Subject: Power strip for our 19-inch cabinets

Hello,

We fit out server and telecom rooms, and need a vertical power distribution strip that takes no rack units. It should have ten Schuko outlets (CEE 7/3) and ten C13 outlets (IEC 60320) on one 230 V, 16 A feed. We expect 10,000 a year, and later other lengths and outlet mixes from the same tooling.

It stands upright on pairs of M6 cage nuts. The two nuts of a pair are 31.75 mm apart across the strip, and the top and bottom pairs are 1,105 mm apart, give or take 3 mm. We have 1,250 mm of length, 50 mm of width and, with everything shut, 100 mm out from the mounting surface. One person holds it while screwing, so it may weigh 1.5 kg at most. It must come off from the aisle with hand tools.

The electrician connects his own round cable, 6 to 9 mm thick, with three cores of up to 2.5 mm². A tug must not reach the connections, and nobody should get at them without a tool. All outlets need protection against overload and short circuit, and a way to switch them off by hand. A cable brushing past must not do that.

Many of our Schuko plugs are right-angled and 38 mm across, and neighbouring outlets must take them together. Pulling a plug can take 54 N (Schuko) or 50 N (C13). A single pin or a 1 mm wire must not reach live metal in a Schuko outlet.

The rooms are dry, with cabinet air at 10 to 35 °C and no fan; IP20 will do. Every strip must pass 1,500 V between live parts and earth.

Price matters, but this is a mid-range product. We have moulding, press, machining and assembly shops, and the usual suppliers of profiles, castings, sheet metal, springs, wire parts, coatings and catalogue electrical parts.

Regards

**Design reasoning**

## What the brief fixes

- **Current:** one Schuko outlet or all twenty outlets together may draw 16 A, so the shared conductors carry 16 A.
- **Pull:** 54 N on a plug, at worst in the middle of a 1,105 mm span.
- **Depth:** a Schuko plug sinks 17.5 mm and its pins reach 19 mm further, to 36.5 mm. Conductors and insulation come behind that.
- **Variants:** other lengths and mixes rule out tools as long as the strip.

## A channel filled with modules

| Choice | Option | Result |
|---|---|---|
| Housing | Folded steel, 0.8 mm | 135 × 1,079 × 0.8 mm weighs 0.91 kg; the strip reaches 1.7 kg. Too heavy |
| | **Extruded aluminium** | 193 mm² × 1,079 mm weighs 0.56 kg; the strip weighs 1.35 kg |
| Front | One moulding per bank | A 425 mm tool that serves one mix only |
| | **Separate modules** | One small tool per type; any number of each |
| Schuko direction | Earth clips along the strip | An angled plug's cord lands on its neighbour |
| | Earth clips across | A plug spreads their tips to over 19 mm from the centre, into the roots of the tongues that hold the modules |
| | **Turned 45°** | Cords leave obliquely; the pins lie on two lines 13.4 mm apart |
| Breaker | On its side | 66 mm wide; the limit is 50 |
| | Sunk in a deeper channel | 23 mm more wall all along adds 0.16 kg |
| | **Nose through the front** | Only one module stands proud |

The body is a 45 × 45 mm channel with a 1.2 mm floor and walls of 1.2 to 1.5 mm, thinner at the grooves. Twenty-six modules slide in from the ends. Their hooked tongues sit behind beads on the channel's lips and tie its walls together.

A 54 N pull puts 27 N on each tongue. With a 1.25 mm lever and a root 1.2 mm thick and 42.5 mm long, that gives 27 × 1.25 / 10.2 = 3.3 MPa. The channel's inertia is about 40,000 mm⁴, so at mid-span it bends 54 × 1,105³ / (48 × 70,000 × 40,000) = 0.5 mm.

## One wire per pole

At 45° the pins lie 6.7 mm either side of the centre line. A straight bus runs behind each line of pins, with earth between them. The buses are 2.4 mm copper wire: 16 A / 4.52 mm² = 3.54 A/mm². They thread through holes in the Schuko contacts and loops in the C13 contacts, so solder is not the only thing that holds them.

The depth adds up from the face: pin tips at 36.5 mm, bus axis at 38.4, contact tags ending at 40.8, aluminium floor at 43.8. That leaves 3 mm, of which an insulating film on the floor takes 0.3 mm. The C13 outlets are shallower, so each bus steps forward 15.9 mm between the banks.

## Shutters that want both pins

Two pins push a ramped shutter 5.8 mm sideways against a spring. One pin tilts it, and its end then catches on a sill. A tray walls the shutter in, and only its two pin holes lead on to the contacts. The contacts grip each pin between two Vs, with an estimated 11 N per jaw on a 4.8 mm pin.

## Getting the electrician's cable in

The cable passes a PG11 gland, climbs a chute and lies over a saddle under a two-screw clamp. The clamp opens from 4 to 10 mm beneath the shut cover. The cores go to a three-pole screw strip. The clear cover's latch lies flush and needs a screwdriver.

## Switching off on purpose only

A 1P+N C16 breaker, 18 mm wide, feeds the line and neutral buses and switches both. A one-pole breaker would leave the outlets live when off if the feed came through a reversed Schuko plug. Only the line pole has a trip. A two-module, two-pole breaker is 36 mm wide and would not pass between the body's screw ports, which are 34.9 mm apart. A cradle fills the breaker's rail recess and clamps it into a shroud. A clear guard covers the handle; lifting it takes an estimated 6 N.

## Closing twenty-six seams

The row is 1,078 mm long. From 20 to 35 °C it outgrows the aluminium by about 47 × 10⁻⁶ × 1,078 × 15 = 0.8 mm. A 1 mm gap at the far end takes this. A foam pad, squeezed there from 8 to 5.4 mm, keeps the seams shut.

## Pieces, materials and processes

| Pieces | Material | Process | What it asks of the shape |
|---|---|---|---|
| Body | Aluminium 6063-T6 | Extrude, saw, drill, anodise | Open screw ports at core size; earth spot masked |
| Two end brackets | Steel DC01, 1.5 mm | Stamp, powder coat | Slots clear of the bend; one die, plus a punch for the gland |
| Blanks, terminal box, shroud, cradle, Schuko wells, C13 frames | PC-ABS V0 | Injection mould | Draft; slides only for hinges and barbs |
| Cover, guard | PC V0, clear | Mould in polished tools | Small hinge pips or holes; thin spring tongues |
| Trays, carriers, C13 bodies and backs | PC V0 | Injection mould | Straight pull; slides for the C13 body's barbs |
| Cord clamp | PA6-GF30 V0 | Injection mould | Straight pull |
| Shutters | PA6 V0 | Injection mould | Straight pull, drafted sides |
| Contacts, earth springs | Phosphor bronze, 0.6 and 0.7 mm | Blank, form on a multi-slide; Schuko and C13 contacts tinned | Inside radii of two thicknesses |
| Shutter springs | Stainless wire, 0.3 mm | Coil | Room for the full stroke |
| Buses | Copper | Straighten, joggle, cut | 4 mm bend radius |
| Liner, row pad | PC film, foam | Steel-rule die | Plain outlines |

Bought parts are the gland, terminal strip, breaker, splices, clinch stud, lug, washers, nut, screws and wire for the links.

## Order of assembly

1. Load contacts, tray, shutter, spring and earth spring onto each Schuko carrier and snap on the well. Close the C13 units.
2. Thread the Schuko units onto the buses from one end and the C13 units from the other, because the step cannot pass a contact. Solder.
3. Screw the line and neutral links into the breaker, because its shroud will cover those screws. Build the terminal and breaker modules, connect the links to the terminal strip and crimp the outlets' links to the buses.
4. Press the earth stud into the body and lay in the liner. Slide in the row and add the pad.
5. Fasten the earth lug through the open front, then slide the name blank over it.
6. Fit the gland to its bracket and screw on both brackets, with toothed washers under the screw heads to earth them. Snap on cover and guard, and test.

## Against the brief

| Target | Verdict |
|---|---|
| Ten Schuko, ten C13; 230 V, 16 A | Met: ten modules of each behind a C16 breaker; for warmth see below |
| Other lengths and mixes | Met for one bank of each type: cut body and buses to length, reuse the modules |
| M6 pairs, 1,105 ± 3 mm | Met: each slot allows 3.5 mm either way |
| 1,250 mm long | Met: 1,129 mm with gland and ear |
| 50 mm wide | Met: 45 mm |
| 100 mm out, shut | Met: 87 mm at the guard |
| 1.5 kg | Met: 1.35 kg |
| Off from the aisle with hand tools | To be tested at the gland end: the dome nut must come off, and an M6 screw head 12 mm across then passes the gland's neck by only 0.8 mm |
| Cable 6 to 9 mm, cores to 2.5 mm² | Met: gland takes 5 to 10 mm, clamp 4 to 10, terminals 6 mm² |
| Tug on the cable | To be tested |
| Connections behind a tool | Met: the cover's latch lies flush, and the notch beside it leaves an opening of only 4 × 1.25 mm for a screwdriver |
| Overload, short circuit, switching | Short circuit open: the buyer must name the feed's fault current, which the breaker's breaking capacity has to exceed, and confirm the feed's own breaker, as on a reversed feed a short to earth is left to it; switching met, as the breaker opens both poles and a reversed feed cannot leave the outlets live. Overload missed on a single C13 outlet, which is rated 10 A while the breaker passes 16 A. The line bus must be cut between the banks and joined through a 10 A equipment breaker; its place in the full row has to be worked out, and the ten outlets then share 10 A |
| No switching by a passing cable | To be tested |
| Angled 38 mm plugs side by side | Spacing met: 4.5 mm between plugs; a cord's centre line passes 11 mm from the next plug. Fit to be tested if the plug is 38 mm across where it enters. A draft of 0.6° would narrow the well from 38.4 to 38.0 mm and leave such a plug no play, and the face, 39.5 mm wide, leaves only (39.5 − 38.4) / 2 = 0.55 mm beside the mouth, too little to widen it. The well therefore has a draft of 0.2°, which gives 38.4 − 2 × 17.5 × tan 0.2° − 38 = 0.28 mm of play; release from the mould is to be tested |
| Plug pull, 54 and 50 N | To be tested; tongue stress is low, but the 0.6 mm barbs that hold the C13 bodies have yet to be calculated |
| Single pin, 1 mm wire | To be tested |
| 10 to 35 °C without a fan | To be tested; own loss estimated at 7 W, of which the breaker's neutral pole, at about 3 mΩ, makes 0.003 × 16² = 0.8 W |
| IP20; 1,500 V | To be tested |
| Mid-range price, 10,000 a year | Not costed; parts and tools must be priced for that volume |

Weak spots, all still open:

- The breaker leaves the terminals ahead of it live, so the feed must be isolated before work inside. The cover needs a warning that says so.
- At 35 °C only 0.2 mm of the end gap is left for tolerance and the strip's own warmth, so modules must be moulded to the short side. Under 5 °C of that warmth uses it up, so the gap must also grow, by a sum of both.
- In the C13 outlets the surface path from live to earth clip is only about 3.5 mm with a plug in, and depends on barriers between the clips. It must be checked against IEC 60320-1 at the worst tolerances.
- Cover and guard do not hold themselves open; the buyer is to say whether they need a detent.
- The open guard stops on a rib 6 mm from its hinge, so a push on its tab is multiplied nearly five times there. Rib and hinge pips have to be sized for it.

The C13 bank's breaker holds up release; the model that follows doesn't have it yet.

design.py (build123d, millimetres) builds the pieces and their assembly, and ends with product, the parts list, where each made piece names the folder of its shop programs. Its other words: bodies: what moves as one, the first standing still; joins: how the copies of a body hold; joints: a tree, each at 0 in the pose drawn; after: joints that move first; holds_by: the pair that keeps a setting, or hand, or load; stops: copies that meet at the end of a range; springs: their two ends; cables: drawn only; order: each copy with the way it comes from, and how far; show: about six seconds of the product at work; stands: false if it is held, hung or bolted down; mounted: what a wall, door or bench holds; limbs: a latch, tab or flap that bends as part of its piece; yearly: how many are made in a year; spec: the ratings, loads, sizes and flows of such a product; tools: tool points with their payload. Part 1 of 2:

FILE: design.py
"""Vertical rack power strip: 230 V 16 A, ten Schuko and ten C13 outlets, a breaker and screw terminals.

Pieces are built with x along the strip, y across it and z out of its face, which lies at z = 0.
"""
import math

from build123d import *


SIDE = 45
DRAFT = 0.5
SHELL = 1.5  # wall of the mouldings
PLAY = 0.15
BARB = 0.6  # of the snaps inside the outlets
FLOAT = 0.3  # room round the buses where they are threaded

# Body
WALL = 1.2
LIP_Y, LIP_T = 19.9, 1
BEAD, GROOVE_Y, RIB_Y = 0.5, 21.6, 20.35  # the modules hook behind a bead on each lip, and so tie the walls together
FLUTES, FLUTE_PITCH, FLUTE_W, FLUTE_DEPTH, FLUTE_FIRST = 7, 2.8, 1, 0.3, 25
PORT_Y, PORT_R, PILOT = 19.4, 2.3, 2.3  # screw ports, at the core size of a 2.9 tapping screw
STUD_X, STUD_D, STUD_HEAD_D, STUD_HEAD_T = 22, 4, 6, 0.6  # earth stud, reached before the name blank goes in
LINER_T, LINER_W = 0.3, 34  # laid in from the front, between the screw ports

# Brackets: slots for M6 rack screws, the outer two 31.75 apart as in one unit of EIA-310
SHEET, SHEET_R, EAR, EAR_R = 1.5, 1, 22, 1.5
EAR_BACK = SIDE + 1  # the ears hold the body, and the head of the earth stud, off the rack
SLOT_L, SLOT_W, SLOT_X, SLOT_PITCH = 13, 6.6, 11.5, 31.75 / 2
SCREW_HOLE, GLAND_HOLE = 3.2, 18.8  # the second for PG11

# The row of modules
PLATE, SEAM = 2, 0.3
END_GAP, PAD_T, PAD_W = 1, 8, 34  # the modules butt; a pad at the far end presses them with 25 N and takes up tolerance and warmth
FACE_Y, TONGUE_Y, TONGUE_HOOK_Y, RAIL_Y = LIP_Y - PLAY, GROOVE_Y - PLAY, LIP_Y + BEAD + PLAY, 18.3
TONGUE_FRONT, TONGUE_BACK = -LIP_T - PLAY, -3.2
BLANK_RIBS, FRAME_RIBS, RIB_T, RIBS_BACK = 10, 34.6, 1.2, -8  # two ribs behind a face, so far apart
NAME_L, BOX_L, BLANK_L, SHROUD_L = 40, 68, 20, 95
OUTLETS, SCHUKO_PITCH, C13_PITCH = 10, 42.5, 39
LABEL, LABEL_DEPTH = 36, 0.3
BOX_X = SHEET + NAME_L + BOX_L / 2
SHROUD_X = BOX_X + BOX_L / 2 + BLANK_L + SHROUD_L / 2
SCHUKO_START = SHROUD_X + SHROUD_L / 2 + BLANK_L
C13_START = SCHUKO_START + OUTLETS * SCHUKO_PITCH
LENGTH = C13_START + OUTLETS * C13_PITCH + BLANK_L + END_GAP + SHEET
SCHUKO_XS = [SCHUKO_START + (i + 0.5) * SCHUKO_PITCH for i in range(OUTLETS)]
C13_XS = [C13_START + (i + 0.5) * C13_PITCH for i in range(OUTLETS)]
BLANK_XS = [BOX_X + (BOX_L + BLANK_L) / 2, SCHUKO_START - BLANK_L / 2, LENGTH - SHEET - END_GAP - BLANK_L / 2]
PAD_X = (BLANK_XS[-1] + (BLANK_RIBS + RIB_T) / 2 + LENGTH - SHEET) / 2
LINER_START = SHROUD_X - SHROUD_L / 2
LINER_L = LENGTH - 2 * SHEET - LINER_START
FLOOR = WALL - SIDE

# Terminal box, cover and cord clamp
ROOM_X, ROOM_Y, BOX_FLOOR = (-25.2, 31.4), 17.2, -19.7
WIRE_WINDOW_Y, WIRE_WINDOW_Z = 14.5, -11.5
STRIP_X, CLAMP_X, CLAMP_Y, BOSS_D = 19.3, -9.5, 11.5, 6.2
CLAMP_Z, CLAMP_T, CLAMP_W, TOOTH_H, SADDLE_Z, BOSS_END = -13, 3, 7.5, 5, -22, -28.5
COVER_T, COVER_RIM, RIM_T, COVER_GAP, COVER_OPEN = 1.6, 5, 1.2, 0.2, 95
KNUCKLE_R, KNUCKLE_FLAT, PIP_D, PIP_L, SLIT_L, SLIT_Z = 3.1, 2.4, 2, 1, 11, (-1, -2)
COVER_PIVOT = (ROOM_X[1] - KNUCKLE_R * math.tan(math.radians(COVER_OPEN / 2)), 0, -KNUCKLE_R)
COVER_X, COVER_Y = (ROOM_X[0] + COVER_GAP, COVER_PIVOT[0] + KNUCKLE_FLAT), ROOM_Y - COVER_GAP
SLIT_Y = COVER_Y - RIM_T - PIP_L
LATCH_X, LATCH_Y, LATCH_Z, LATCH_R, LATCH_T, LATCH_BARB = -29, 8, -10, 1, 1.3, 0.8
NOTCH_X, NOTCH_Y = -32, LATCH_Y + 0.3
CHUTE = [(NOTCH_X, -30), (CLAMP_X, SADDLE_Z), (CLAMP_X + 3, SADDLE_Z - 1), (CLAMP_X + 10, BOX_FLOOR)]  # leads the cable from the gland over the saddle

# Breaker (a module 18 wide with a nose of 45, DIN 43880), shroud and guard
HUMP_W, HUMP_END, HUMP_MID, HUMP_TOP = 23, (42, 10), (32, 20), (21, 26.5)
TOP = HUMP_TOP[1]
WINDOW_X, WINDOW_Y = (-6.1, 16.5), 8.5
BREAKER_L, BREAKER_W, BREAKER_NOSE = 81, 18, 45
BREAKER_POLE_Y = 4.5  # line and neutral lie side by side
BREAKER_FACE, BREAKER_SHOULDER, BREAKER_WIRE_Z, RAIL_Z, BREAKER_BACK = 23, 6.5, -25, -38, -43
DIN_RAIL = 35  # the cradle fills the recess for a top-hat rail of EN 60715
CRADLE_Y, CRADLE_Z, CRADLE_T, CRADLE_DRAFT, CRADLE_DRAW = 14, -14, 2, 0.7, 0.2  # the screws bend its flanges by the last
HANDLE_PIVOT, DRUM_R, DRUM_W, LEVER, LEVER_W, THROW = (7.5, 0, 24), 7, 10, 14, 14, 40
GUARD_X, GUARD_Y, GUARD_T, GUARD_EAVE, GUARD_HEEL, GUARD_TOP, TAB_L = (-6, 22.2), 10.5, 1.2, 34.5, 35.5, 41, 4
GUARD_PIVOT, POST_R, GUARD_PIP_L, GUARD_OPEN = (19.5, 0, TOP + 2.7), 2, 1.2, 95
HEEL_STOP = (Pos(GUARD_PIVOT) * Rot(0, GUARD_OPEN, 0) * Pos(Vector(GUARD_X[1], 0, GUARD_HEEL) - GUARD_PIVOT)).position
TAB_Z, GUARD_NOTCH = TOP + 0.8, GUARD_HEEL - 0.6
HOOK_Y, HOOK_Z, HOOK, HOOK_RAMP, HOOK_LEAD = 4, TOP - 0.9, 0.6, 0.55, 0.4  # a detent on a tongue of the guard

# Schuko outlet, CEE 7/3: well 39 +-1 across and 17.5 deep, guides 33 apart, pins 4.8 at 19
DIAGONAL = Rot(0, 0, -45)  # x through the pins, y through the earth clips
WELL_D, WELL_DEPTH, WELL_BACK, WELL_DRAFT = 38.4, 17.5, -19, 0.2  # more draft would pinch a plug 38 across
GUIDES, GUIDE_SLOT, GUIDE_TOP, PINS, PIN_HOLE = 33, 5.5, -3.5, 19, 5.5
GUIDE_BEVEL, GUIDE_LEAD = 1.2, 0.8  # the first passes the pointed ends of a Europlug, EN 50075
PIN_XY = PINS / 2 / math.sqrt(2)
SCHUKO_PINS = [(PIN_XY, -PIN_XY), (-PIN_XY, PIN_XY)]
ARM_X, ARM_Y, ARM_BARB_L = (15.5, 17.2), (-11, -6), 2.2
SHUTTER_X, SHUTTER_Y, SHUTTER_BACK, SHUTTER_T, SHUTTER_DRAFT, STROKE = 12.5, 3, -26.4, 7, 4, 5.8
RAMP_X, RAMP_RUN, RAMP_TIP, RAMP_ANGLE = 3.5, 5, 0.5, 48  # runs up to a friction of 0.44
KEEL_X, KEEL_Y, KEEL_T, ROCK, SILL = 1.2, (-7, 12), 2.4, 1.2, 0.65  # the shutter's ends may dip by SILL and pass, and by ROCK at most
SPRING_D, SPRING_WIRE, SPRING_L, SPRING_FREE = 4.6, 0.3, 16, 21
RAIL_TOP = SHUTTER_BACK - 0.1
SPRING_Z = SHUTTER_BACK + KEEL_T + 0.1 + SPRING_D / 2
TRAY_FLOOR = RAIL_TOP - ROCK
CARRIER_X, CARRIER_Y, CARRIER_TOP, POCKET_FLOOR, CARRIER_BACK = 19, 16.3, TRAY_FLOOR - 1, -35.3, -36.5
CARRIER_CATCH = CARRIER_TOP - SHELL - PLAY
PEG_D, PEGS = 2.4, [(16, 13), (-16, -13)]  # of the carrier, in the tray

# C13 outlet, IEC 60320 sheet F: nose 23 x 15.8 x 18, blades 2 x 4, 14 apart, earth 4 off
NOSE_X, NOSE_Y, NOSE_L, NOSE_CHAMFER, MOAT = 15.8, 23, 18, 5, 4.2
BLADE_Y, BLADE_SLOT, SLOT_DEPTH = 7, (4.6, 2.4), 2
BLADES = [(-2, -BLADE_Y), (2, 0), (-2, BLADE_Y)]  # line, earth, neutral
FLANGE, FLANGE_T = (30, 36.6), 1.2
C13_SIDE, C13_BACK = NOSE_X / 2 + MOAT + SHELL, -NOSE_L - SHELL
C13_PARTITION, C13_CATCH, C13_BARB_Y, FRAME_BACK, FRAME_BARB_Y, BACK_Y, BACK_RIB = 1.4, -9, 2.5, -2.8, 5, 13, 3.5
BARRIER_X, BARRIER_TOP = 4, -10  # barriers on the back close its seam between the poles, up to where the contacts are narrow

# Buses, and contacts of spring-hard strip
BUS_D, BUS_R, BUS_JOG, BUS_START = 2.4, 4, 60, SCHUKO_START - 5
BUS_YS = [-PIN_XY, 0, PIN_XY]
SCHUKO_BUS_Z, C13_BUS_Z = CARRIER_BACK - 1.9, C13_BACK - SHELL - BUS_D / 2 - FLOAT
BUS_RUN = (C13_BUS_Z - SCHUKO_BUS_Z) / math.tan(math.radians(BUS_JOG))
BUS_PATH = [(BUS_START, SCHUKO_BUS_Z), (C13_START + 1, SCHUKO_BUS_Z), (C13_START + 1 + BUS_RUN, C13_BUS_Z), (C13_XS[-1] + 8, C13_BUS_Z)]
LEAF, C13_LEAF, JAW_W, LOOP_W, STRAP_W = 0.6, 0.7, 7, 5, 5
LEAF_R = 2 * LEAF
# Half of each spring's middle line: foot, grip and lead-in
C13_JAW = [(2.35, C13_BUS_Z - (BUS_D + C13_LEAF) / 2 - 0.02), (0.42, -8), (1.35, -5.6)]  # 9 N on a blade
EARTH_JAW = [(19.8, WELL_BACK + LEAF / 2), (19.8, -12.5), (14.3, -6.6), (17.4, -2.6)]  # noses 29 apart, 7 N on earth strips 32 apart
EARTH_SLOT, EARTH_NOSE_W, EARTH_WAIST = 14.2, 3.5, -14.5
# Each arm of a Schuko contact ends in a V, which presses a pin of 4.8 with 11 N and one of 4 with 6 N
GRIP_D, VEE_ANGLE, VEE_FLANKS, CLIP_BASE, CLIP_H, CLIP_SET = 3.1, 30, (-3.6, 2.65), (5.3, -11), 4.5, 0.3
FLARE_W, FLARE_L, FLARE_ANGLE, FLARE_AT = 1.7, 1.7, 35, 1.8
VEE_COS, VEE_SIN = math.cos(math.radians(VEE_ANGLE)), math.sin(math.radians(VEE_ANGLE))
CLIP_JAW = [CLIP_BASE, *[((GRIP_D + LEAF) / 2 / VEE_COS - abs(along) * VEE_SIN, along * VEE_COS) for along in (VEE_FLANKS[0], 0, VEE_FLANKS[1])]]
CLIP_X, CLIP_TOP = PIN_XY - CLIP_SET, CARRIER_TOP - 0.1  # the V moves on to the pin's axis as it opens
FLARE_Z = POCKET_FLOOR + CLIP_H + (LEAF_R + LEAF / 2) * math.tan(math.radians(FLARE_ANGLE / 2))
FLARE = [(0, POCKET_FLOOR), (0, FLARE_Z), (FLARE_L * math.sin(math.radians(FLARE_ANGLE)), FLARE_Z + FLARE_L * math.cos(math.radians(FLARE_ANGLE)))]
POCKET = (CLIP_X + CLIP_BASE[1] - LEAF / 2 - 0.25, PIN_XY + 3.6), (-PIN_XY - 4.7, -PIN_XY + 4.7)
TAG_X, TAG_END, TAG_HOLE = 15, SCHUKO_BUS_Z - 2.4, BUS_D + FLOAT
EARTH_BRANCH = [(4, 4), (10.5, -STRAP_W / 2), (TAG_X, -STRAP_W / 2), (TAG_X, STRAP_W / 2), (11.5, STRAP_W / 2), (7, 7)]

# Bought: gland PG11, and terminal strip of three poles
GLAND_D, GLAND_THREAD, GLAND_AF, GLAND_H, GLAND_HEX, GLAND_NECK, GLAND_SEAL, GLAND_BORE = 18.6, 7, 22, 25, 6, 18.2, 14.2, 10
GLAND_NECK_TOP, GLAND_CONE, GLAND_MOUTH, GLAND_PANEL, LOCKNUT_T = 16.5, 17.5, 23.2, 2, 5
POLE_PITCH, STRIP_W, STRIP_H, POLE_H, TUBE_D, TUBE_Z, TUBE_BORE = 11.5, 21, 17.5, 8.2, 6.2, 4.3, 4.1
POLE_SCREWS, POLE_SCREW_D, POLE_HEAD_D = 10.8, 3.5, 5.6
WASHER_T, END_WASHER_T, LUG_T = 0.8, 0.4, 1.6
SPLICE_D, SPLICE_L, SLEEVE_D, SLEEVE_L, CORE_D = 4.6, 15, 6.2, 20, 3.4  # crimped splices between the links and the buses

UP = (Align.CENTER, Align.CENTER, Align.MIN)


def span(half, middle=0):
    return middle - half, middle + half


def rear(z):
    """A sketch plane that looks toward the back of the strip."""
    return Plane((0, 0, z), (1, 0, 0), (0, 0, -1))


def block(x, y, z, r=0, draft=DRAFT):
    """A block over these ranges, which narrows by its draft from the first z to the second."""
    with BuildPart() as part:
        with BuildSketch(Plane((sum(x) / 2, sum(y) / 2, z[0]), (1, 0, 0), (0, 0, z[1] - z[0]))):
            size = abs(x[1] - x[0]), abs(y[1] - y[0])
            RectangleRounded(*size, r) if r else Rectangle(*size)
        extrude(amount=abs(z[1] - z[0]), taper=draft)
    return part.part


def wedge(points, y):
    """A barb or ramp: an outline in x and z, over a range of y."""
    with BuildPart() as part:
        with BuildSketch(Plane.XZ.offset(-sum(y) / 2)):
            Polygon(*points, align=None)
        extrude(amount=abs(y[1] - y[0]) / 2, both=True)
    return part.part


def mirrored(half):
    return [(-a, b) for a, b in reversed(half)] + half


def bent(points, plane, width, t=LEAF, r=LEAF_R):
    """A strip whose middle line is bent at each of the points."""
    with BuildPart() as part:
        with BuildSketch(plane):
            with BuildLine():
                FilletPolyline(*points, radius=r + t / 2)
            trace(line_width=t)
        extrude(amount=width / 2, both=True)
    return part.part


def pip(side, lead, length=PIP_L):
    """A hinge pin along y: ramped on the side of z that leads into its hole, square on the other."""
    with BuildPart() as part:
        Cylinder(PIP_D / 2, length, rotation=(-90 * side, 0, 0), align=UP)
        split(bisect_by=Plane((0, side * length, lead * 0.2), z_dir=(0, -side, -lead)))
    return part.part


def face_plate(length):
    """The face of a module, with a hooked tongue for each groove of the body."""
    with BuildPart() as plate:
        with BuildSketch(Plane.YZ):
            Polygon(*mirrored([(RAIL_Y, -PLATE), (RAIL_Y, TONGUE_BACK), (TONGUE_Y, TONGUE_BACK), (TONGUE_Y, TONGUE_FRONT),
                               (TONGUE_HOOK_Y, TONGUE_FRONT), (TONGUE_HOOK_Y, -PLATE), (FACE_Y, -PLATE), (FACE_Y, 0)]), align=None)
        extrude(amount=length / 2, both=True)
        chamfer(plate.faces().sort_by(Axis.Z)[-1].edges().filter_by(Axis.Y), SEAM)
    return plate.part


def ribbed_plate(length, ribs):
    with BuildPart() as plate:
        add(face_plate(length))
        for x in span(ribs / 2):
            add(block(span(RIB_T / 2, x), span(RAIL_Y + 0.5), (-PLATE, RIBS_BACK)))
    return plate.part


def body_section():
    half, inner = SIDE / 2, SIDE / 2 - WALL
    bead, rib = PLAY - PLATE, TONGUE_BACK - PLAY
    with BuildSketch() as section:
        Polygon((0, -SIDE), (half, -SIDE), (half, 0), (LIP_Y, 0), (LIP_Y, bead), (LIP_Y + BEAD, bead), (LIP_Y + BEAD, -LIP_T), (GROOVE_Y, -LIP_T),
                (GROOVE_Y, rib), (RIB_Y, rib), (RIB_Y, rib - 1), (inner, rib - 2), (inner, PORT_R - half), (PORT_Y, PORT_R - half), (PORT_Y, -PORT_R - half),
                (inner - FLUTE_DEPTH, -PORT_R - half), (inner - FLUTE_DEPTH, FLOOR), (0, FLOOR), align=None)
        fillet(section.vertices().group_by(Axis.X)[-1], 0.6)
        with Locations((PORT_Y, -half)):  # screw port, open toward the middle
            Circle(PORT_R)
            Circle(PILOT / 2, mode=Mode.SUBTRACT)
            Polygon((0, 0), (-3, 1.8), (-3, -1.8), align=None, mode=Mode.SUBTRACT)
        with Locations([(half, -FLUTE_FIRST - i * FLUTE_PITCH) for i in range(FLUTES)]):
            Rectangle(2 * FLUTE_DEPTH, FLUTE_W, mode=Mode.SUBTRACT)
        mirror(about=Plane.YZ)
    return section.sketch


def make_body():
    with BuildPart() as body:
        with BuildSketch(Plane.YZ.offset(SHEET)):
            add(body_section())
        extrude(amount=LENGTH - 2 * SHEET)
        with Locations((STUD_X, 0, FLOOR)):
            Hole(STUD_D / 2, WALL + 1)
    return body.part


def make_end_bracket():
    ear_z = SHEET / 2 - EAR_BACK
    with BuildPart() as bracket:
        add(bent([(SHEET / 2, 0), (SHEET / 2, ear_z), (-EAR, ear_z)], Plane.XZ, SIDE, SHEET, SHEET_R))
        fillet(bracket.edges().filter_by(Axis.Z).group_by(Axis.X)[0], EAR_R)
        fillet(bracket.edges().filter_by(Axis.X).group_by(Axis.Z)[-1], SHEET / 2)
        with BuildSketch(Plane.XY.offset(-EAR_BACK)):
            with Locations([(-SLOT_X, i * SLOT_PITCH) for i in (-1, 0, 1)]):
                SlotOverall(SLOT_L, SLOT_W)
        extrude(amount=SHEET, mode=Mode.SUBTRACT)
        with BuildSketch(Plane.YZ):
            with Locations((-PORT_Y, -SIDE / 2), (PORT_Y, -SIDE / 2)):
                Circle(SCREW_HOLE / 2)
        extrude(amount=SHEET, mode=Mode.SUBTRACT)
    return bracket.part


def make_gland_bracket():
    with BuildPart() as bracket:
        add(make_end_bracket())
        with Locations(Plane.YZ * Pos(0, -SIDE / 2, SHEET)):
            Hole(GLAND_HOLE / 2, SHEET)
    return bracket.part


def make_liner():
    with BuildPart() as liner:
        Box(LINER_L, LINER_W, LINER_T, align=(Align.MIN, Align.CENTER, Align.MIN))
    return liner.part


def make_blank():
    return ribbed_plate(BLANK_L, BLANK_RIBS)


def make_row_pad():
    """As cut; it is squeezed by a third between the last blank's rib and the end bracket"""
    with BuildPart() as pad:
        Box(PAD_T, PAD_W, PAD_T, align=(Align.CENTER, Align.CENTER, Align.MAX))
    return pad.part


def make_name_blank():
    with BuildPart() as blank:
        add(ribbed_plate(NAME_L, BLANK_RIBS))
        Box(LABEL, LABEL, 2 * LABEL_DEPTH, mode=Mode.SUBTRACT)  # seat of the label
    return blank.part


def chute(wall, top):
    """The cable's way under the latch; with a wall, its outside."""
    floor = [(x, z - wall) for x, z in CHUTE]
    return wedge([(NOTCH_X, top), *floor, (CHUTE[-1][0], top)], span(BOX_L)) & block((NOTCH_X, BOX_L), span(NOTCH_Y + wall), (0, -SIDE))


def terminal_room():
    return block(ROOM_X, span(ROOM_Y), (0, BOX_FLOOR)) + chute(0, 0)

def make_terminal_box():
    back = BOX_FLOOR - SHELL
    with BuildPart() as box:
        add(face_plate(BOX_L))
        add(block((ROOM_X[0] + 1, ROOM_X[1] + SHELL), span(ROOM_Y + SHELL), (-PLATE, back)))
        chamfer(box.faces().sort_by(Axis.Z)[0].edges().filter_by(Axis.X), 1.4)  # clears the screw ports
        add(chute(SHELL, -PLATE))
        add(terminal_room(), mode=Mode.SUBTRACT)
        add(block(span(0.7, NOTCH_X), span(2), (0, -PLATE), draft=0), mode=Mode.SUBTRACT)  # a screwdriver frees the latch here
        add(block((ROOM_X[1] - 1.2, BOX_L), span(WIRE_WINDOW_Y), (back, WIRE_WINDOW_Z)), mode=Mode.SUBTRACT)
        for side in (-1, 1):
            add(block(span(0.75, ROOM_X[0] + 4), span(1, side * (ROOM_Y - 0.6)), (BOX_FLOOR, -COVER_RIM)))  # the cover shuts on these
            add(block(span(1.6, COVER_PIVOT[0]), span(2, side * (ROOM_Y + SHELL + 2)), (TONGUE_BACK, -0.95), draft=0), mode=Mode.SUBTRACT)
        with Locations(Pos(COVER_PIVOT) * Rot(90, 0, 0)):
            Cylinder(PIP_D / 2 + 0.1, 2 * (ROOM_Y + SHELL), mode=Mode.SUBTRACT)
        clamp_screws = [(CLAMP_X, y) for y in span(CLAMP_Y)]
        strip_screws = [(STRIP_X, y) for y in span(POLE_PITCH / 2)]
        for plane, places, height in ((Plane.XY.offset(BOX_FLOOR), clamp_screws, CLAMP_Z - BOX_FLOOR), (rear(back), clamp_screws + strip_screws, back - BOSS_END)):
            with BuildSketch(plane):
                with Locations(places):
                    Circle(BOSS_D / 2)
            extrude(amount=height, taper=DRAFT)
        for z, places in ((CLAMP_Z, clamp_screws), (BOX_FLOOR, strip_screws)):
            with BuildSketch(rear(z)):
                with Locations(places):
                    Circle(PILOT / 2 + 0.1)
            extrude(amount=z - BOSS_END, taper=0.7, mode=Mode.SUBTRACT)
    return box.part

def make_cord_clamp():
    with BuildPart() as clamp:
        with BuildSketch():
            SlotCenterToCenter(2 * CLAMP_Y, CLAMP_W, rotation=90)
            with GridLocations(1, 2 * CLAMP_Y, 1, 2):
                Circle(SCREW_HOLE / 2, mode=Mode.SUBTRACT)
        extrude(amount=CLAMP_T)
        for x in span(2.2):  # two teeth bend the sheath over the saddle
            add(block(span(0.9, x), span(NOTCH_Y - 0.5), (0, -TOOTH_H), draft=4))
    return clamp.part


def hinge_slit(side):
    """Frees an arm of the rim under the cover's closed top."""
    return block(span(SLIT_L, COVER_PIVOT[0]), (side * SLIT_Y, side * SIDE), SLIT_Z, draft=0)


def make_cover():
    inner, outer, catch = LATCH_R, LATCH_R + LATCH_T, -PLATE - 0.2
    x, _, z = COVER_PIVOT
    with BuildPart() as latch:  # a U spring with a barb; its tab lies flush, so that it takes a tool
        with BuildSketch(Plane.XZ * Pos(LATCH_X, 0)):
            with BuildLine():
                root = COVER_X[0] - LATCH_X
                Polyline((outer, LATCH_Z), (outer + 0.15, -COVER_T), (root, -COVER_T), (root, 0), (inner + 0.15, 0), (inner, LATCH_Z))
                ThreePointArc((inner, LATCH_Z), (0, LATCH_Z - inner), (-inner, LATCH_Z))
                tip = NOTCH_X - LATCH_BARB - LATCH_X
                Polyline((-inner, LATCH_Z), (-inner - 0.2, 0), (-outer - 0.15, 0), (-outer - 0.2, catch), (tip, catch), (tip, z), (-outer - 0.15, z - 2), (-outer, LATCH_Z))
                ThreePointArc((-outer, LATCH_Z), (0, LATCH_Z - outer), (outer, LATCH_Z))
            make_face()
        extrude(amount=LATCH_Y, both=True)
        add(block(span(BOX_L), span(LATCH_Y), (z, BOX_FLOOR)) + block(span(BOX_L), span(LATCH_Y), (z, 0), draft=0), mode=Mode.INTERSECT)
    with BuildPart() as cover:
        with BuildSketch(Plane.XZ):
            with Locations((x, z)):
                Circle(KNUCKLE_R)
            Polygon((COVER_X[0], 0), (COVER_X[0], -COVER_RIM), (x, -COVER_RIM), (x, 0), align=None)
            split(bisect_by=Plane.YZ.offset(COVER_X[1]), keep=Keep.BOTTOM)
        extrude(amount=COVER_Y, both=True)
        add(block((COVER_X[0] + SHELL, BOX_L), span(COVER_Y - RIM_T), (-2 * KNUCKLE_R, -COVER_T)), mode=Mode.SUBTRACT)
        for side in (-1, 1):  # the pips stand on arms that spring in
            add(hinge_slit(side), mode=Mode.SUBTRACT)
            add(Pos(COVER_PIVOT) * Pos(0, side * COVER_Y) * pip(side, -1))
        add(latch.part)
    return cover.part


def hump(inset):
    """The shroud's hump; with an inset, the room in it."""
    foot = (HUMP_END[0] + 0.3, -3 * PLATE)
    with BuildPart() as part:
        with BuildSketch(Plane.XZ):
            with BuildLine():
                Polyline((0, foot[1]), foot, HUMP_END)
                ThreePointArc(HUMP_END, HUMP_MID, HUMP_TOP)
                Line(HUMP_TOP, (0, TOP))
                mirror(about=Plane.YZ)
            make_face()
            if inset:
                offset(amount=-inset, kind=Kind.INTERSECTION)
        extrude(amount=HUMP_W, both=True)
        add(block(span(SHROUD_L), span(HUMP_W / 2 - inset), (-inset, TOP + 1)), mode=Mode.INTERSECT)
    return part.part


def breaker_room():
    return hump(PLATE) + block(span(BREAKER_L / 2 + 0.25), span(HUMP_W / 2 - PLATE), (-PLATE, BREAKER_SHOULDER + 0.5))


def hook_seat():
    return block(span(1.5, WINDOW_X[0]), span(HOOK_Y + 1), (TOP - PLATE, HOOK_Z), draft=0)


def make_shroud():
    post_y = GUARD_Y - GUARD_T - PLAY
    with BuildPart() as shroud:
        add(hump(0))
        fillet(shroud.edges().filter_by(lambda e: e.center().Z > 1 and abs(e.center().Y) > 1), 0.6)
        add(face_plate(SHROUD_L))
        for side in (-1, 1):  # posts and pips of the guard's hinge
            add(block(span(POST_R, GUARD_PIVOT[0]), span(0.9, side * (post_y - 0.9)), (TOP - 1, GUARD_PIVOT[2] + 1.6)))
            add(Pos(GUARD_PIVOT) * Pos(0, side * (post_y - 0.25)) * pip(side, 1, GUARD_PIP_L))
        add(block(span(0.6, HEEL_STOP.X), span(WINDOW_Y), (TOP - 3, HEEL_STOP.Z)))  # the open guard's heel stops here
        add(breaker_room(), mode=Mode.SUBTRACT)
        for x in span(BREAKER_NOSE / 2 - 1.5):  # the cradle draws the breaker's face against these ribs
            add(block(span(RIB_T / 2, x), span(HUMP_W / 2 - 1), (TOP - 1, BREAKER_FACE)))
        with BuildSketch(rear(-PLATE)):  # bosses for the cradle
            with GridLocations(1, 2 * CRADLE_Y, 1, 2):
                Circle(BOSS_D / 2)
                Circle(PILOT / 2 - 0.02, mode=Mode.SUBTRACT)
        extrude(amount=-PLATE - CRADLE_Z - CRADLE_DRAW, taper=DRAFT)
        add(block(WINDOW_X, span(WINDOW_Y), (TOP, TOP - PLATE), draft=0), mode=Mode.SUBTRACT)
        add(block((0, GUARD_PIVOT[0]), span(post_y - 1.8), (TOP, TOP - PLATE), draft=0), mode=Mode.SUBTRACT)  # lets the handle through
        add(hook_seat(), mode=Mode.SUBTRACT)
        add(wedge([(WINDOW_X[0], TOP), (WINDOW_X[0] - HOOK_LEAD, TOP), (WINDOW_X[0], TOP - HOOK_LEAD)], span(HOOK_Y + 1)), mode=Mode.SUBTRACT)
    return shroud.part


def cradle_room():
    return block(span(DIN_RAIL / 2 + 2), span(BREAKER_W / 2 + 0.1), (RAIL_Z, CRADLE_Z), draft=-CRADLE_DRAFT)


def make_breaker_cradle():
    """Stands in for the rail, and clamps the breaker into the shroud"""
    flange = CRADLE_Z - CRADLE_T
    with BuildPart() as cradle:
        add(block(span(DIN_RAIL / 2 + 0.3), span(CRADLE_Y + BOSS_D / 2), (flange, CRADLE_Z), r=2, draft=0))
        add(block(span(DIN_RAIL / 2), span(BREAKER_W / 2 + 0.1 + SHELL), (RAIL_Z - CRADLE_T, flange), draft=-CRADLE_DRAFT))
        add(cradle_room(), mode=Mode.SUBTRACT)
        with Locations((0, 0, CRADLE_Z)), GridLocations(1, 2 * CRADLE_Y, 1, 2):
            Hole(SCREW_HOLE / 2)
    return cradle.part


def dome(inset):
    """The guard's dome; with an inset, the room in it."""
    with BuildPart() as part:
        with BuildSketch(Plane.XZ):
            with BuildLine():
                eaves = (GUARD_X[0] + 0.15, GUARD_EAVE), (GUARD_X[1], GUARD_HEEL)
                Polyline(eaves[0], (GUARD_X[0] - 0.05, TOP - PLATE - 1), (GUARD_X[1] + 0.1, TOP - PLATE - 1), eaves[1])
                ThreePointArc(eaves[0], (sum(GUARD_X) / 2, GUARD_TOP), eaves[1])
            make_face()
            if inset:
                offset(amount=-inset, kind=Kind.INTERSECTION)
        extrude(amount=HUMP_W, both=True)
        add(block(span(SHROUD_L), span(GUARD_Y - inset), (TOP, GUARD_TOP + 1)), mode=Mode.INTERSECT)
    return part.part


def tongue_slits():
    return [block((GUARD_X[0] - 1.2, GUARD_X[0] + GUARD_T + 0.5), span(0.55, y), (TAB_Z, GUARD_EAVE - 1)) for y in span(HOOK_Y + 0.55)]


def make_guard():
    skirt, leg, tip, low = GUARD_X[0] + GUARD_T, GUARD_X[0] + 0.04, WINDOW_X[0] - HOOK, BREAKER_FACE + 0.3
    with BuildPart() as guard:
        add(dome(0))
        fillet(guard.edges().filter_by(lambda e: e.center().Z > TOP + 1).group_by(Axis.Z)[-1], 0.8)
        fillet(guard.edges().filter_by(Axis.Y).group_by(Axis.Z)[0].sort_by(Axis.X)[-1], GUARD_PIVOT[2] - TOP + 2 * PLAY)
        add(dome(GUARD_T), mode=Mode.SUBTRACT)
        add(block((GUARD_PIVOT[0] - POST_R - 1, SHROUD_L), span(GUARD_Y - GUARD_T), (TOP, GUARD_NOTCH)), mode=Mode.SUBTRACT)  # open over the hinge, so that the cheeks spring over the pips
        add(block((-SHROUD_L, skirt + 0.5), span(HUMP_W), (TOP, TAB_Z), draft=0), mode=Mode.SUBTRACT)
        add(block((GUARD_X[0] - TAB_L, GUARD_X[0] + 0.5), span(GUARD_Y - 0.5), (TAB_Z, TAB_Z + GUARD_T), r=0.3))  # finger tab
        add(block((GUARD_X[0] - 1.2, leg), span(HOOK_Y + 0.5), (TAB_Z, TAB_Z + GUARD_T), draft=0), mode=Mode.SUBTRACT)  # window over the hook
        add(wedge([(skirt, TAB_Z), (leg, TAB_Z), (leg, HOOK_Z), (tip, HOOK_Z - HOOK_RAMP), (skirt - 0.5, low), (skirt, low)], span(HOOK_Y)))
        add(tongue_slits(), mode=Mode.SUBTRACT)
        with Locations(Pos(GUARD_PIVOT) * Rot(90, 0, 0)):
            Cylinder(PIP_D / 2 + 0.1, HUMP_W, mode=Mode.SUBTRACT)
    return guard.part


def well_room():
    with BuildPart() as room:
        with BuildSketch(rear(0)):
            Circle(WELL_D / 2)
        extrude(amount=WELL_DEPTH, taper=WELL_DRAFT)
        fillet(room.edges().sort_by(Axis.Z)[0], 0.5)
    return room.part


def guides():
    """For the flats and ribs of a Schuko plug, with a lead-in at the top."""
    flat, slot, top = GUIDES / 2, GUIDE_SLOT / 2, GUIDE_TOP - GUIDE_LEAD
    with BuildSketch() as passage:
        Polygon(*mirrored([(flat, SIDE), (flat, slot + GUIDE_BEVEL), (flat + GUIDE_BEVEL, slot), (SIDE, slot), (SIDE, 0)]), align=None)
        mirror(about=Plane.XZ)
    with BuildPart() as part:
        with BuildSketch(Plane.XY.offset(-WELL_DEPTH)):
            Circle(WELL_D / 2 + 0.3)
            add(passage.sketch, mode=Mode.SUBTRACT)
        extrude(amount=WELL_DEPTH + GUIDE_TOP, taper=DRAFT)
        extrude(Pos(0, 0, top) * passage.sketch, amount=GUIDE_LEAD, dir=(0, 0, 1), taper=-35, mode=Mode.SUBTRACT)
    return part.part


def make_schuko_well():
    with BuildPart() as well:
        add(face_plate(SCHUKO_PITCH))
        with BuildSketch(rear(-PLATE)):
            Circle(WELL_D / 2 + SHELL)
            Rectangle(SCHUKO_PITCH, 2 * (RIB_Y - PLAY), mode=Mode.INTERSECT)
        extrude(amount=-WELL_BACK - PLATE, taper=WELL_DRAFT)
        add(well_room(), mode=Mode.SUBTRACT)
        add(DIAGONAL * guides())
        with Locations([(*pin, -WELL_DEPTH) for pin in SCHUKO_PINS]):
            CounterSinkHole(PIN_HOLE / 2, PIN_HOLE / 2 + 0.4, PLATE)
        with BuildSketch(Plane.XY.offset(WELL_BACK)):  # bed of the earth spring
            Rectangle(STRAP_W, 2 * EARTH_SLOT + 2, rotation=-45)
            Polygon(*EARTH_BRANCH, align=None)
            with Locations((TAG_X, 0)):
                Rectangle(2 * (LEAF + LEAF_R), STRAP_W)
            offset(amount=PLAY, kind=Kind.INTERSECTION)
        extrude(amount=LEAF, mode=Mode.SUBTRACT)
        catch, tip = CARRIER_CATCH, CARRIER_CATCH - ARM_BARB_L
        with PolarLocations(0, 2):
            add(DIAGONAL * block(span(STRAP_W / 2 + 0.4), (EARTH_SLOT, WELL_D / 2 + 3), (WELL_BACK, -PLATE)), mode=Mode.SUBTRACT)  # slots of the earth clips
            add(block(ARM_X, ARM_Y, (WELL_BACK, tip)))  # snap arms, through the tray, for the carrier
            add(wedge([(ARM_X[1] - 0.5, catch), (ARM_X[1] + BARB, catch), (ARM_X[1] + BARB, catch - 0.4), (ARM_X[1] - 0.1, tip), (ARM_X[1] - 0.5, tip)], (ARM_Y[0] + 0.3, ARM_Y[1] - 0.3)))
    return well.part


def walled(room):
    return [(a - SHELL, b + SHELL) for a, b in room]


def outlet_plate(z, barb=0):
    """The plate of tray and carrier, with slots for the earth tag and the well's arms; the tray's pass their barbs."""
    with BuildPart() as plate:
        add(block(span(CARRIER_X), span(CARRIER_Y), z, r=2, draft=0))
        with PolarLocations(0, 2):
            add(block((ARM_X[0] - BARB - 0.1, ARM_X[1] + barb + 0.05), (ARM_Y[0] - 0.05, ARM_Y[1] + 0.05), z, draft=0), mode=Mode.SUBTRACT)
        add(block(span(0.6, TAG_X + LEAF_R + LEAF / 2), span(STRAP_W / 2 + 0.3), z, draft=0), mode=Mode.SUBTRACT)
    return plate.part


def make_shutter_tray():
    """Walls the shutter and its spring in; only the two pin holes lead on to the contacts"""
    rooms = [(span(SHUTTER_X + 0.3), span(SHUTTER_Y + STROKE / 2 + 0.08, -STROKE / 2)), (span(KEEL_X + 0.3), (0, KEEL_Y[1] + 0.3)), (span(SPRING_D / 2 + 0.2), (-SPRING_L - 0.03, 0))]
    with BuildPart() as tray:
        add(outlet_plate((CARRIER_TOP, TRAY_FLOOR), BARB))
        for room in rooms:
            add(DIAGONAL * block(*walled(room), (CARRIER_TOP, WELL_BACK), r=SHELL))
        for room in rooms:
            add(DIAGONAL * block(*room, (WELL_BACK, TRAY_FLOOR)), mode=Mode.SUBTRACT)
        add(DIAGONAL * block(span(0.75), (-SPRING_L - 0.5, KEEL_Y[1] + 1), (TRAY_FLOOR, RAIL_TOP), draft=0))  # the shutter rocks on this rail
        add(DIAGONAL * block(span(SHUTTER_X + 0.5), (-SHUTTER_Y - STROKE - 0.3, -SHUTTER_Y - 0.3), (TRAY_FLOOR, RAIL_TOP - SILL), draft=0))  # and, tilted by one pin, jams at this sill
        add(DIAGONAL * block(span(0.75), (-SPRING_L - 0.5, KEEL_Y[0] - STROKE - 0.3), (RAIL_TOP, SPRING_Z - SPRING_D / 2), draft=0))  # under the spring's end
        with Locations([(*pin, TRAY_FLOOR) for pin in SCHUKO_PINS]):
            Hole(PIN_HOLE / 2)
        with Locations([(*peg, TRAY_FLOOR) for peg in PEGS]):
            Hole(PEG_D / 2 + 0.05)
    return tray.part


def make_schuko_carrier():
    """Holds a contact in each of two pockets, and the tray against the well"""
    with BuildPart() as carrier:
        add(outlet_plate((CARRIER_TOP - SHELL, CARRIER_TOP)))
        with BuildSketch(Plane.XY.offset(CARRIER_TOP)):
            with Locations(PEGS):
                Circle(PEG_D / 2)
        extrude(amount=TRAY_FLOOR - CARRIER_TOP, taper=2)
        with PolarLocations(0, 2):
            add(block(*walled(POCKET), (CARRIER_TOP, CARRIER_BACK), r=SHELL))
        with PolarLocations(0, 2):
            add(block(*POCKET, (CARRIER_TOP, POCKET_FLOOR)), mode=Mode.SUBTRACT)
            add(block((POCKET[0][0] + 0.1, POCKET[0][0] + 1.2), span(LOOP_W / 2 + PLAY, -PIN_XY), (POCKET_FLOOR, CARRIER_BACK), draft=0), mode=Mode.SUBTRACT)  # for the tag
        with Locations([(*pin, POCKET_FLOOR) for pin in SCHUKO_PINS]):  # for the pins' tips
            Hole(PIN_HOLE / 2 - 0.2)
    return carrier.part


def make_shutter():
    """Built with x through the pins; it slides toward -y."""
    crest = RAMP_TIP + RAMP_RUN * math.tan(math.radians(RAMP_ANGLE))
    with BuildPart() as shutter:
        add(block(span(SHUTTER_X), span(SHUTTER_Y), (0, SHUTTER_T), draft=SHUTTER_DRAFT))
        add(block(span(KEEL_X), KEEL_Y, (0, KEEL_T), draft=0))  # guides it, and carries the pins' push to the rail
        add(block(span(SPRING_D / 2 + PLAY), (-2 * SHUTTER_Y, 0), (SHUTTER_T, KEEL_T)), mode=Mode.SUBTRACT)  # seat of the spring
        for x in span(RAMP_X, 0):
            with BuildSketch(Plane.YZ.offset(x)):  # ramps for the pins
                Polygon((SHUTTER_Y, RAMP_TIP), (SHUTTER_Y, SHUTTER_T), (-SHUTTER_Y, SHUTTER_T), (-SHUTTER_Y, crest), (SHUTTER_Y - RAMP_RUN, crest), align=None)
            extrude(amount=math.copysign(SHUTTER_X, x), dir=(1, 0, 0), mode=Mode.SUBTRACT)
    return shutter.part


def make_shutter_spring():
    with BuildPart() as spring:
        Cylinder(SPRING_D / 2, SPRING_L, align=UP)
        Hole(SPRING_D / 2 - SPRING_WIRE)
    return spring.part


def make_schuko_contact():
    """Built about the pin: two arms, whose flares lead it in, and a tag through which the bus is threaded."""
    base = CLIP_BASE[1]
    flank = Pos(CLIP_JAW[2][1], CLIP_JAW[2][0]) * Rot(0, 0, 90 - VEE_ANGLE) * Pos(0, -FLARE_AT)
    with BuildPart() as clip:
        add(flank * bent(FLARE, Plane.XZ, FLARE_W))
        mirror(about=Plane.YZ)
        mirror(about=Plane.XZ)
        add(bent(mirrored(CLIP_JAW), Plane.YX.offset(-POCKET_FLOOR - CLIP_H / 2), CLIP_H))
        add(block(span(LEAF / 2, base), span(LOOP_W / 2), (CLIP_TOP, TAG_END), draft=0))
        with Locations(Pos(base, 0, SCHUKO_BUS_Z) * Rot(0, 90, 0)):
            Cylinder(TAG_HOLE / 2, 2 * LEAF, mode=Mode.SUBTRACT)
    return clip.part


def make_c13_contact():
    """Two jaws on a loop, through which the bus is threaded; their shoulders take the plug's push."""
    with BuildPart() as clip:
        add(bent(mirrored(C13_JAW), Plane.YZ, JAW_W, C13_LEAF, 2 * C13_LEAF))
        with PolarLocations(0, 2):
            add(block((LOOP_W / 2, JAW_W), span(JAW_W), (C13_BACK, -SIDE), draft=0), mode=Mode.SUBTRACT)
    return clip.part

def make_earth_spring():
    z, x = EARTH_JAW[0][1], TAG_X + LEAF_R + LEAF / 2
    with BuildPart() as spring:
        add(DIAGONAL * bent(mirrored(EARTH_JAW), Plane.YZ, STRAP_W))
        with PolarLocations(0, 2):  # the noses fit the plug's channels
            add(DIAGONAL * block((EARTH_NOSE_W / 2, STRAP_W), span(SIDE), (EARTH_WAIST, 0), draft=0), mode=Mode.SUBTRACT)
        with BuildSketch(Plane.XY.offset(WELL_BACK)):  # branch and tag for the earth bus
            Polygon(*EARTH_BRANCH, align=None)
        extrude(amount=LEAF)
        add(bent([(TAG_X - 1, z), (x, z), (x, TAG_END)], Plane.XZ, STRAP_W))
        with Locations(Pos(x, 0, SCHUKO_BUS_Z) * Rot(0, 90, 0)):
            Cylinder(TAG_HOLE / 2, 2 * LEAF, mode=Mode.SUBTRACT)
    return spring.part


def c13_outline(grown):
    with BuildSketch() as outline:
        Rectangle(NOSE_X + 2 * grown, NOSE_Y + 2 * grown)
        chamfer(outline.vertices().group_by(Axis.X)[-1], NOSE_CHAMFER + grown / 2)
        fillet(outline.vertices(), 1.5 + grown / 4)
    return outline.sketch


def make_c13_frame():
    with BuildPart() as frame:
        add(ribbed_plate(C13_PITCH, FRAME_RIBS))
        add(block(span(FRAME_RIBS / 2), span(RAIL_Y), (-PLATE, FRAME_BACK), draft=0))
        add(block(span(FLANGE[0] / 2 + SEAM), span(FLANGE[1] / 2 + SEAM), (0, -FLANGE_T), r=0.8, draft=0), mode=Mode.SUBTRACT)
        with BuildSketch():
            add(c13_outline(MOAT + SHELL + 0.1))
        extrude(amount=FRAME_BACK, mode=Mode.SUBTRACT)
    return frame.part

def make_c13_body():
    with BuildPart() as body:
        add(block(span(FLANGE[0] / 2), span(FLANGE[1] / 2), (-FLANGE_T, 0), r=0.5, draft=0))
        with BuildSketch(rear(-FLANGE_T)):
            add(c13_outline(MOAT + SHELL))
        extrude(amount=-C13_BACK - FLANGE_T, taper=DRAFT)
        with BuildSketch(rear(0)):  # groove for the plug's shroud
            add(c13_outline(MOAT))
        extrude(amount=NOSE_L, taper=DRAFT, mode=Mode.SUBTRACT)
        with BuildSketch(Plane.XY.offset(-NOSE_L)):
            add(c13_outline(0))
        extrude(amount=NOSE_L, taper=DRAFT)
        with BuildSketch(Plane.XY.offset(C13_BACK)):  # a pocket behind each slot
            add(c13_outline(-SHELL))
        extrude(amount=-C13_BACK - SLOT_DEPTH, taper=DRAFT, mode=Mode.SUBTRACT)
        for y in span(BLADE_Y / 2):
            add(block(span(NOSE_X / 2 - 1), span(C13_PARTITION / 2, y), (-SLOT_DEPTH, C13_BACK)))
        add(block(span(BARRIER_X + PLAY), span(BLADE_Y / 2 + C13_PARTITION), (C13_BACK, BARRIER_TOP + PLAY)), mode=Mode.SUBTRACT)  # for the back's barriers
        for x, y in BLADES:
            add(block(span(BLADE_SLOT[0] / 2, x), span(BLADE_SLOT[1] / 2, y), (0, -SLOT_DEPTH), draft=0), mode=Mode.SUBTRACT)
        with PolarLocations(0, 2):  # barbs for the frame and for the back
            for z, half in ((FRAME_BACK - PLAY, FRAME_BARB_Y), (C13_CATCH, C13_BARB_Y)):
                add(wedge([(C13_SIDE - 0.5, z), (C13_SIDE + BARB, z), (C13_SIDE + BARB, z - 0.4), (C13_SIDE - 0.5, z - 3)], span(half)))
    return body.part


def hook_window():
    return block((C13_SIDE - 0.6, C13_SIDE + BARB + 0.3), span(C13_BARB_Y + 0.2), (C13_BACK - SHELL, C13_CATCH + PLAY))


def make_c13_back():
    """Shuts the three contacts in"""
    back, arm, top = C13_BACK - SHELL, (C13_SIDE + BARB + 0.1, C13_SIDE + BARB + 1.6), C13_CATCH + 2
    with BuildPart() as lid:
        add(block(span(arm[1]), span(BACK_Y), (back, C13_BACK), r=2, draft=0))
        add(block((SHELL + 0.1 - NOSE_X / 2, -3), span((BLADE_Y - C13_PARTITION) / 2), (C13_BACK, C13_BACK + 1.5)))  # spigot in the earth pocket
        for x, y in BLADES:
            add(block(span(LOOP_W / 2 + PLAY, x), span(C13_JAW[0][0] + C13_LEAF / 2 + 0.05, y), (C13_BACK, back), draft=0), mode=Mode.SUBTRACT)
        for y in span(BLADE_Y / 2):  # ribs part the poles, and take the plug's push
            add(block(span(arm[1] - 0.5), span(0.6, y), (back, back - BACK_RIB)))
            add(block(span(BARRIER_X), span(SHELL / 2, y), (C13_BACK, BARRIER_TOP)))
        with PolarLocations(0, 2):
            add(block(arm, span(C13_BARB_Y + 2), (C13_BACK, top)))
            add(wedge([(arm[0] + 0.3, C13_CATCH + PLAY), (C13_SIDE, C13_CATCH + PLAY), (C13_SIDE, C13_CATCH + 0.6), (arm[0] + 0.3, top)], span(C13_BARB_Y)))
            add(hook_window(), mode=Mode.SUBTRACT)
    return lid.part


def make_bus():
    with BuildPart() as bus:
        with BuildLine(Plane.XZ):
            FilletPolyline(*BUS_PATH, radius=BUS_R)
        with BuildSketch(Plane.YZ.offset(BUS_PATH[0][0])):
            with Locations((0, SCHUKO_BUS_Z)):
                Circle(BUS_D / 2)
        sweep()
    return bus.part


# Bought parts


def sector(half_angle, depth):
    side = depth * math.tan(math.radians(half_angle))
    return wedge([(0, 0), (-side, -depth), (side, -depth)], span(DRUM_W / 2 - 1))


def make_breaker_case():
    recess = DIN_RAIL / 2 + 0.2
    with BuildPart() as case:
        with BuildSketch(Plane.XZ):
            Polygon(*mirrored([(recess, RAIL_Z), (recess, BREAKER_BACK), (BREAKER_L / 2, BREAKER_BACK), (BREAKER_L / 2, BREAKER_SHOULDER),
                               (BREAKER_NOSE / 2, BREAKER_SHOULDER), (BREAKER_NOSE / 2, BREAKER_FACE)]), align=None)
        extrude(amount=BREAKER_W / 2, both=True)
        with Locations(Pos(HANDLE_PIVOT) * Rot(90, 0, 0)):
            Cylinder(DRUM_R - 1, 2 * WINDOW_Y - 0.4)  # cheeks
            Cylinder(DRUM_R + 0.2, DRUM_W + 0.2, mode=Mode.SUBTRACT)
            Cylinder(1.55, DRUM_W + 4.2, mode=Mode.SUBTRACT)
        add(Pos(HANDLE_PIVOT) * sector(THROW + 10, 10.5), mode=Mode.SUBTRACT)
        with PolarLocations(BREAKER_L / 2, 2):  # screw terminals
            with Locations([(0, y, BREAKER_WIRE_Z) for y in span(BREAKER_POLE_Y)]):
                Box(16, 7, 7, mode=Mode.SUBTRACT)
            with Locations([(-7, y, BREAKER_SHOULDER) for y in span(BREAKER_POLE_Y)]):
                Hole(3.5, 8)
    return case.part


def make_breaker_handle():
    with BuildPart() as handle:
        Cylinder(DRUM_R, DRUM_W, rotation=(90, 0, 0))
        Cylinder(1.5, DRUM_W + 4, rotation=(90, 0, 0))
        add(block(span(2.5), span(LEVER_W / 2), (DRUM_R - 0.7, LEVER), r=1, draft=4))
        add(sector(10, 10))
    return handle.part


def hexagon(across, z, height):
    with BuildPart() as nut:
        with BuildSketch(Plane.XY.offset(z)):
            Circle(0.578 * across)
        extrude(amount=height)
        chamfer(nut.faces().sort_by(Axis.Z)[-1].edges(), 0.05 * across)
        with BuildSketch(Plane.XY.offset(z)):
            RegularPolygon(across / 2, 6, major_radius=False)
        extrude(amount=height, mode=Mode.INTERSECT)
    return nut.part


def turned(*profile):
    with BuildPart() as part:
        with BuildSketch(Plane.XZ):
            Polygon(*profile, align=None)
        revolve(axis=Axis.Z)
    return part.part


def make_gland_body():
    with BuildPart() as body:
        add(hexagon(GLAND_AF, 1, GLAND_HEX - 1))
        add(turned((0, -GLAND_THREAD), (GLAND_D / 2, -GLAND_THREAD), (GLAND_D / 2, 1.5), (GLAND_NECK / 2, 1.5), (GLAND_NECK / 2, GLAND_NECK_TOP), (0, GLAND_NECK_TOP)))
        with Locations((0, 0, GLAND_NECK_TOP)):
            CounterBoreHole(GLAND_BORE / 2 + 0.4, GLAND_SEAL / 2, GLAND_NECK_TOP - GLAND_HEX)
    return body.part


def make_gland_seal():
    with BuildPart() as seal:
        add(turned((GLAND_BORE / 2, GLAND_HEX), (GLAND_SEAL / 2 - 0.05, GLAND_HEX), (GLAND_SEAL / 2 - 0.05, GLAND_CONE), (GLAND_BORE / 2 + 0.6, GLAND_MOUTH), (GLAND_BORE / 2, GLAND_MOUTH)))
        add(turned((GLAND_D / 2 + 0.1, 0), (GLAND_AF / 2, 0), (GLAND_AF / 2, 1), (GLAND_D / 2 + 0.1, 1)))
    return seal.part


def make_gland_dome_nut():
    low, mouth = GLAND_HEX + 1, GLAND_BORE / 2 + 0.7
    with BuildPart() as nut:
        with Locations((0, 0, low)):
            Cylinder(GLAND_AF / 2 - 0.4, GLAND_H - low, align=UP)
        fillet(nut.edges().sort_by(Axis.Z)[-1], 4)
        add(hexagon(GLAND_AF, low, 11))
        add(turned((0, low), (GLAND_NECK / 2 + 0.05, low), (GLAND_NECK / 2 + 0.05, GLAND_NECK_TOP + 0.2), (GLAND_SEAL / 2, GLAND_CONE + 0.1),
                   (mouth, GLAND_MOUTH), (mouth, GLAND_H), (0, GLAND_H)), mode=Mode.SUBTRACT)
    return nut.part


def make_gland_locknut():
    with BuildPart() as nut:
        add(hexagon(GLAND_AF + 2, GLAND_PANEL, LOCKNUT_T), rotation=(180, 0, 0))
        Hole(GLAND_D / 2 + 0.05, GLAND_H)
    return nut.part


def make_strip_housing():
    with BuildPart() as housing:
        Box(2 * POLE_PITCH, 6, 2.5, align=UP)
        with GridLocations(POLE_PITCH, 1, 3, 1):
            Box(POLE_PITCH - 1, STRIP_W, POLE_H, align=UP)
        with GridLocations(POLE_PITCH, POLE_SCREWS, 3, 2):
            Cylinder(POLE_HEAD_D / 2 + 1.05, STRIP_H, align=UP)
            with Locations((0, 0, STRIP_H)):
                CounterBoreHole(POLE_SCREW_D / 2 + 0.5, POLE_HEAD_D / 2 + 0.25, STRIP_H - TUBE_Z - TUBE_D / 2, STRIP_H - TUBE_Z)
        with GridLocations(POLE_PITCH, 1, 2, 1):
            Hole(1.8)
        with Locations([Pos(i * POLE_PITCH, 0, TUBE_Z) * Rot(90, 0, 0) for i in (-1, 0, 1)]):
            Hole(TUBE_D / 2 + 0.03)
    return housing.part


def make_strip_tubes():
    with BuildPart() as tubes:
        with Locations([Pos(i * POLE_PITCH, 0, TUBE_Z) * Rot(90, 0, 0) for i in (-1, 0, 1)]):
            Cylinder(TUBE_D / 2, STRIP_W - 4)
            Hole(TUBE_BORE / 2)
        with Locations((0, 0, TUBE_Z)), GridLocations(POLE_PITCH, POLE_SCREWS, 3, 2):
            Cylinder(POLE_SCREW_D / 2 + 0.03, STRIP_H, align=UP, mode=Mode.SUBTRACT)
    return tubes.part


def make_strip_screws():
    tip, top = TUBE_Z + TUBE_BORE / 2, STRIP_H - 1.5
    with BuildPart() as screws:
        with GridLocations(POLE_PITCH, POLE_SCREWS, 3, 2):
            add(turned((0, tip), (POLE_SCREW_D / 2, tip), (POLE_SCREW_D / 2, top - 2.45), (POLE_HEAD_D / 2, top - 2.45), (POLE_HEAD_D / 2, top), (0, top)))
            with Locations((0, 0, top)):
                Box(POLE_HEAD_D + 1, 0.8, 1.8, mode=Mode.SUBTRACT)
    return screws.part


def make_screw(length):
    """Pan-head tapping screw 2.9."""
    with BuildPart() as screw:
        add(turned((0, -length), (0.3, -length), (1.45, 2.3 - length), (1.45, 0), (2.75, 0), (2.75, 1.4), (1.8, 2.4), (0, 2.4)))
        with Locations((0, 0, 2.4)), PolarLocations(0, 2, angular_range=180):
            Box(3, 0.7, 2.6, mode=Mode.SUBTRACT)
    return screw.part


def make_earth_stud():
    """The nut clamps the body's floor against its head, whose ribs keep it from turning."""
    r, head = STUD_D / 2, STUD_HEAD_D / 2
    return turned((0, -STUD_HEAD_T), (head, -STUD_HEAD_T), (head, 0), (r + 0.04, 0), (r + 0.04, WALL), (r, WALL), (r, 9.5), (r - 0.45, 10), (0, 10))


def make_splice_barrel():
    half = SPLICE_L / 2
    return turned((CORE_D / 2 - 0.6, -half), (SPLICE_D / 2, -half), (SPLICE_D / 2, half), (BUS_D / 2, half), (BUS_D / 2, 0), (CORE_D / 2 - 0.6, 0))
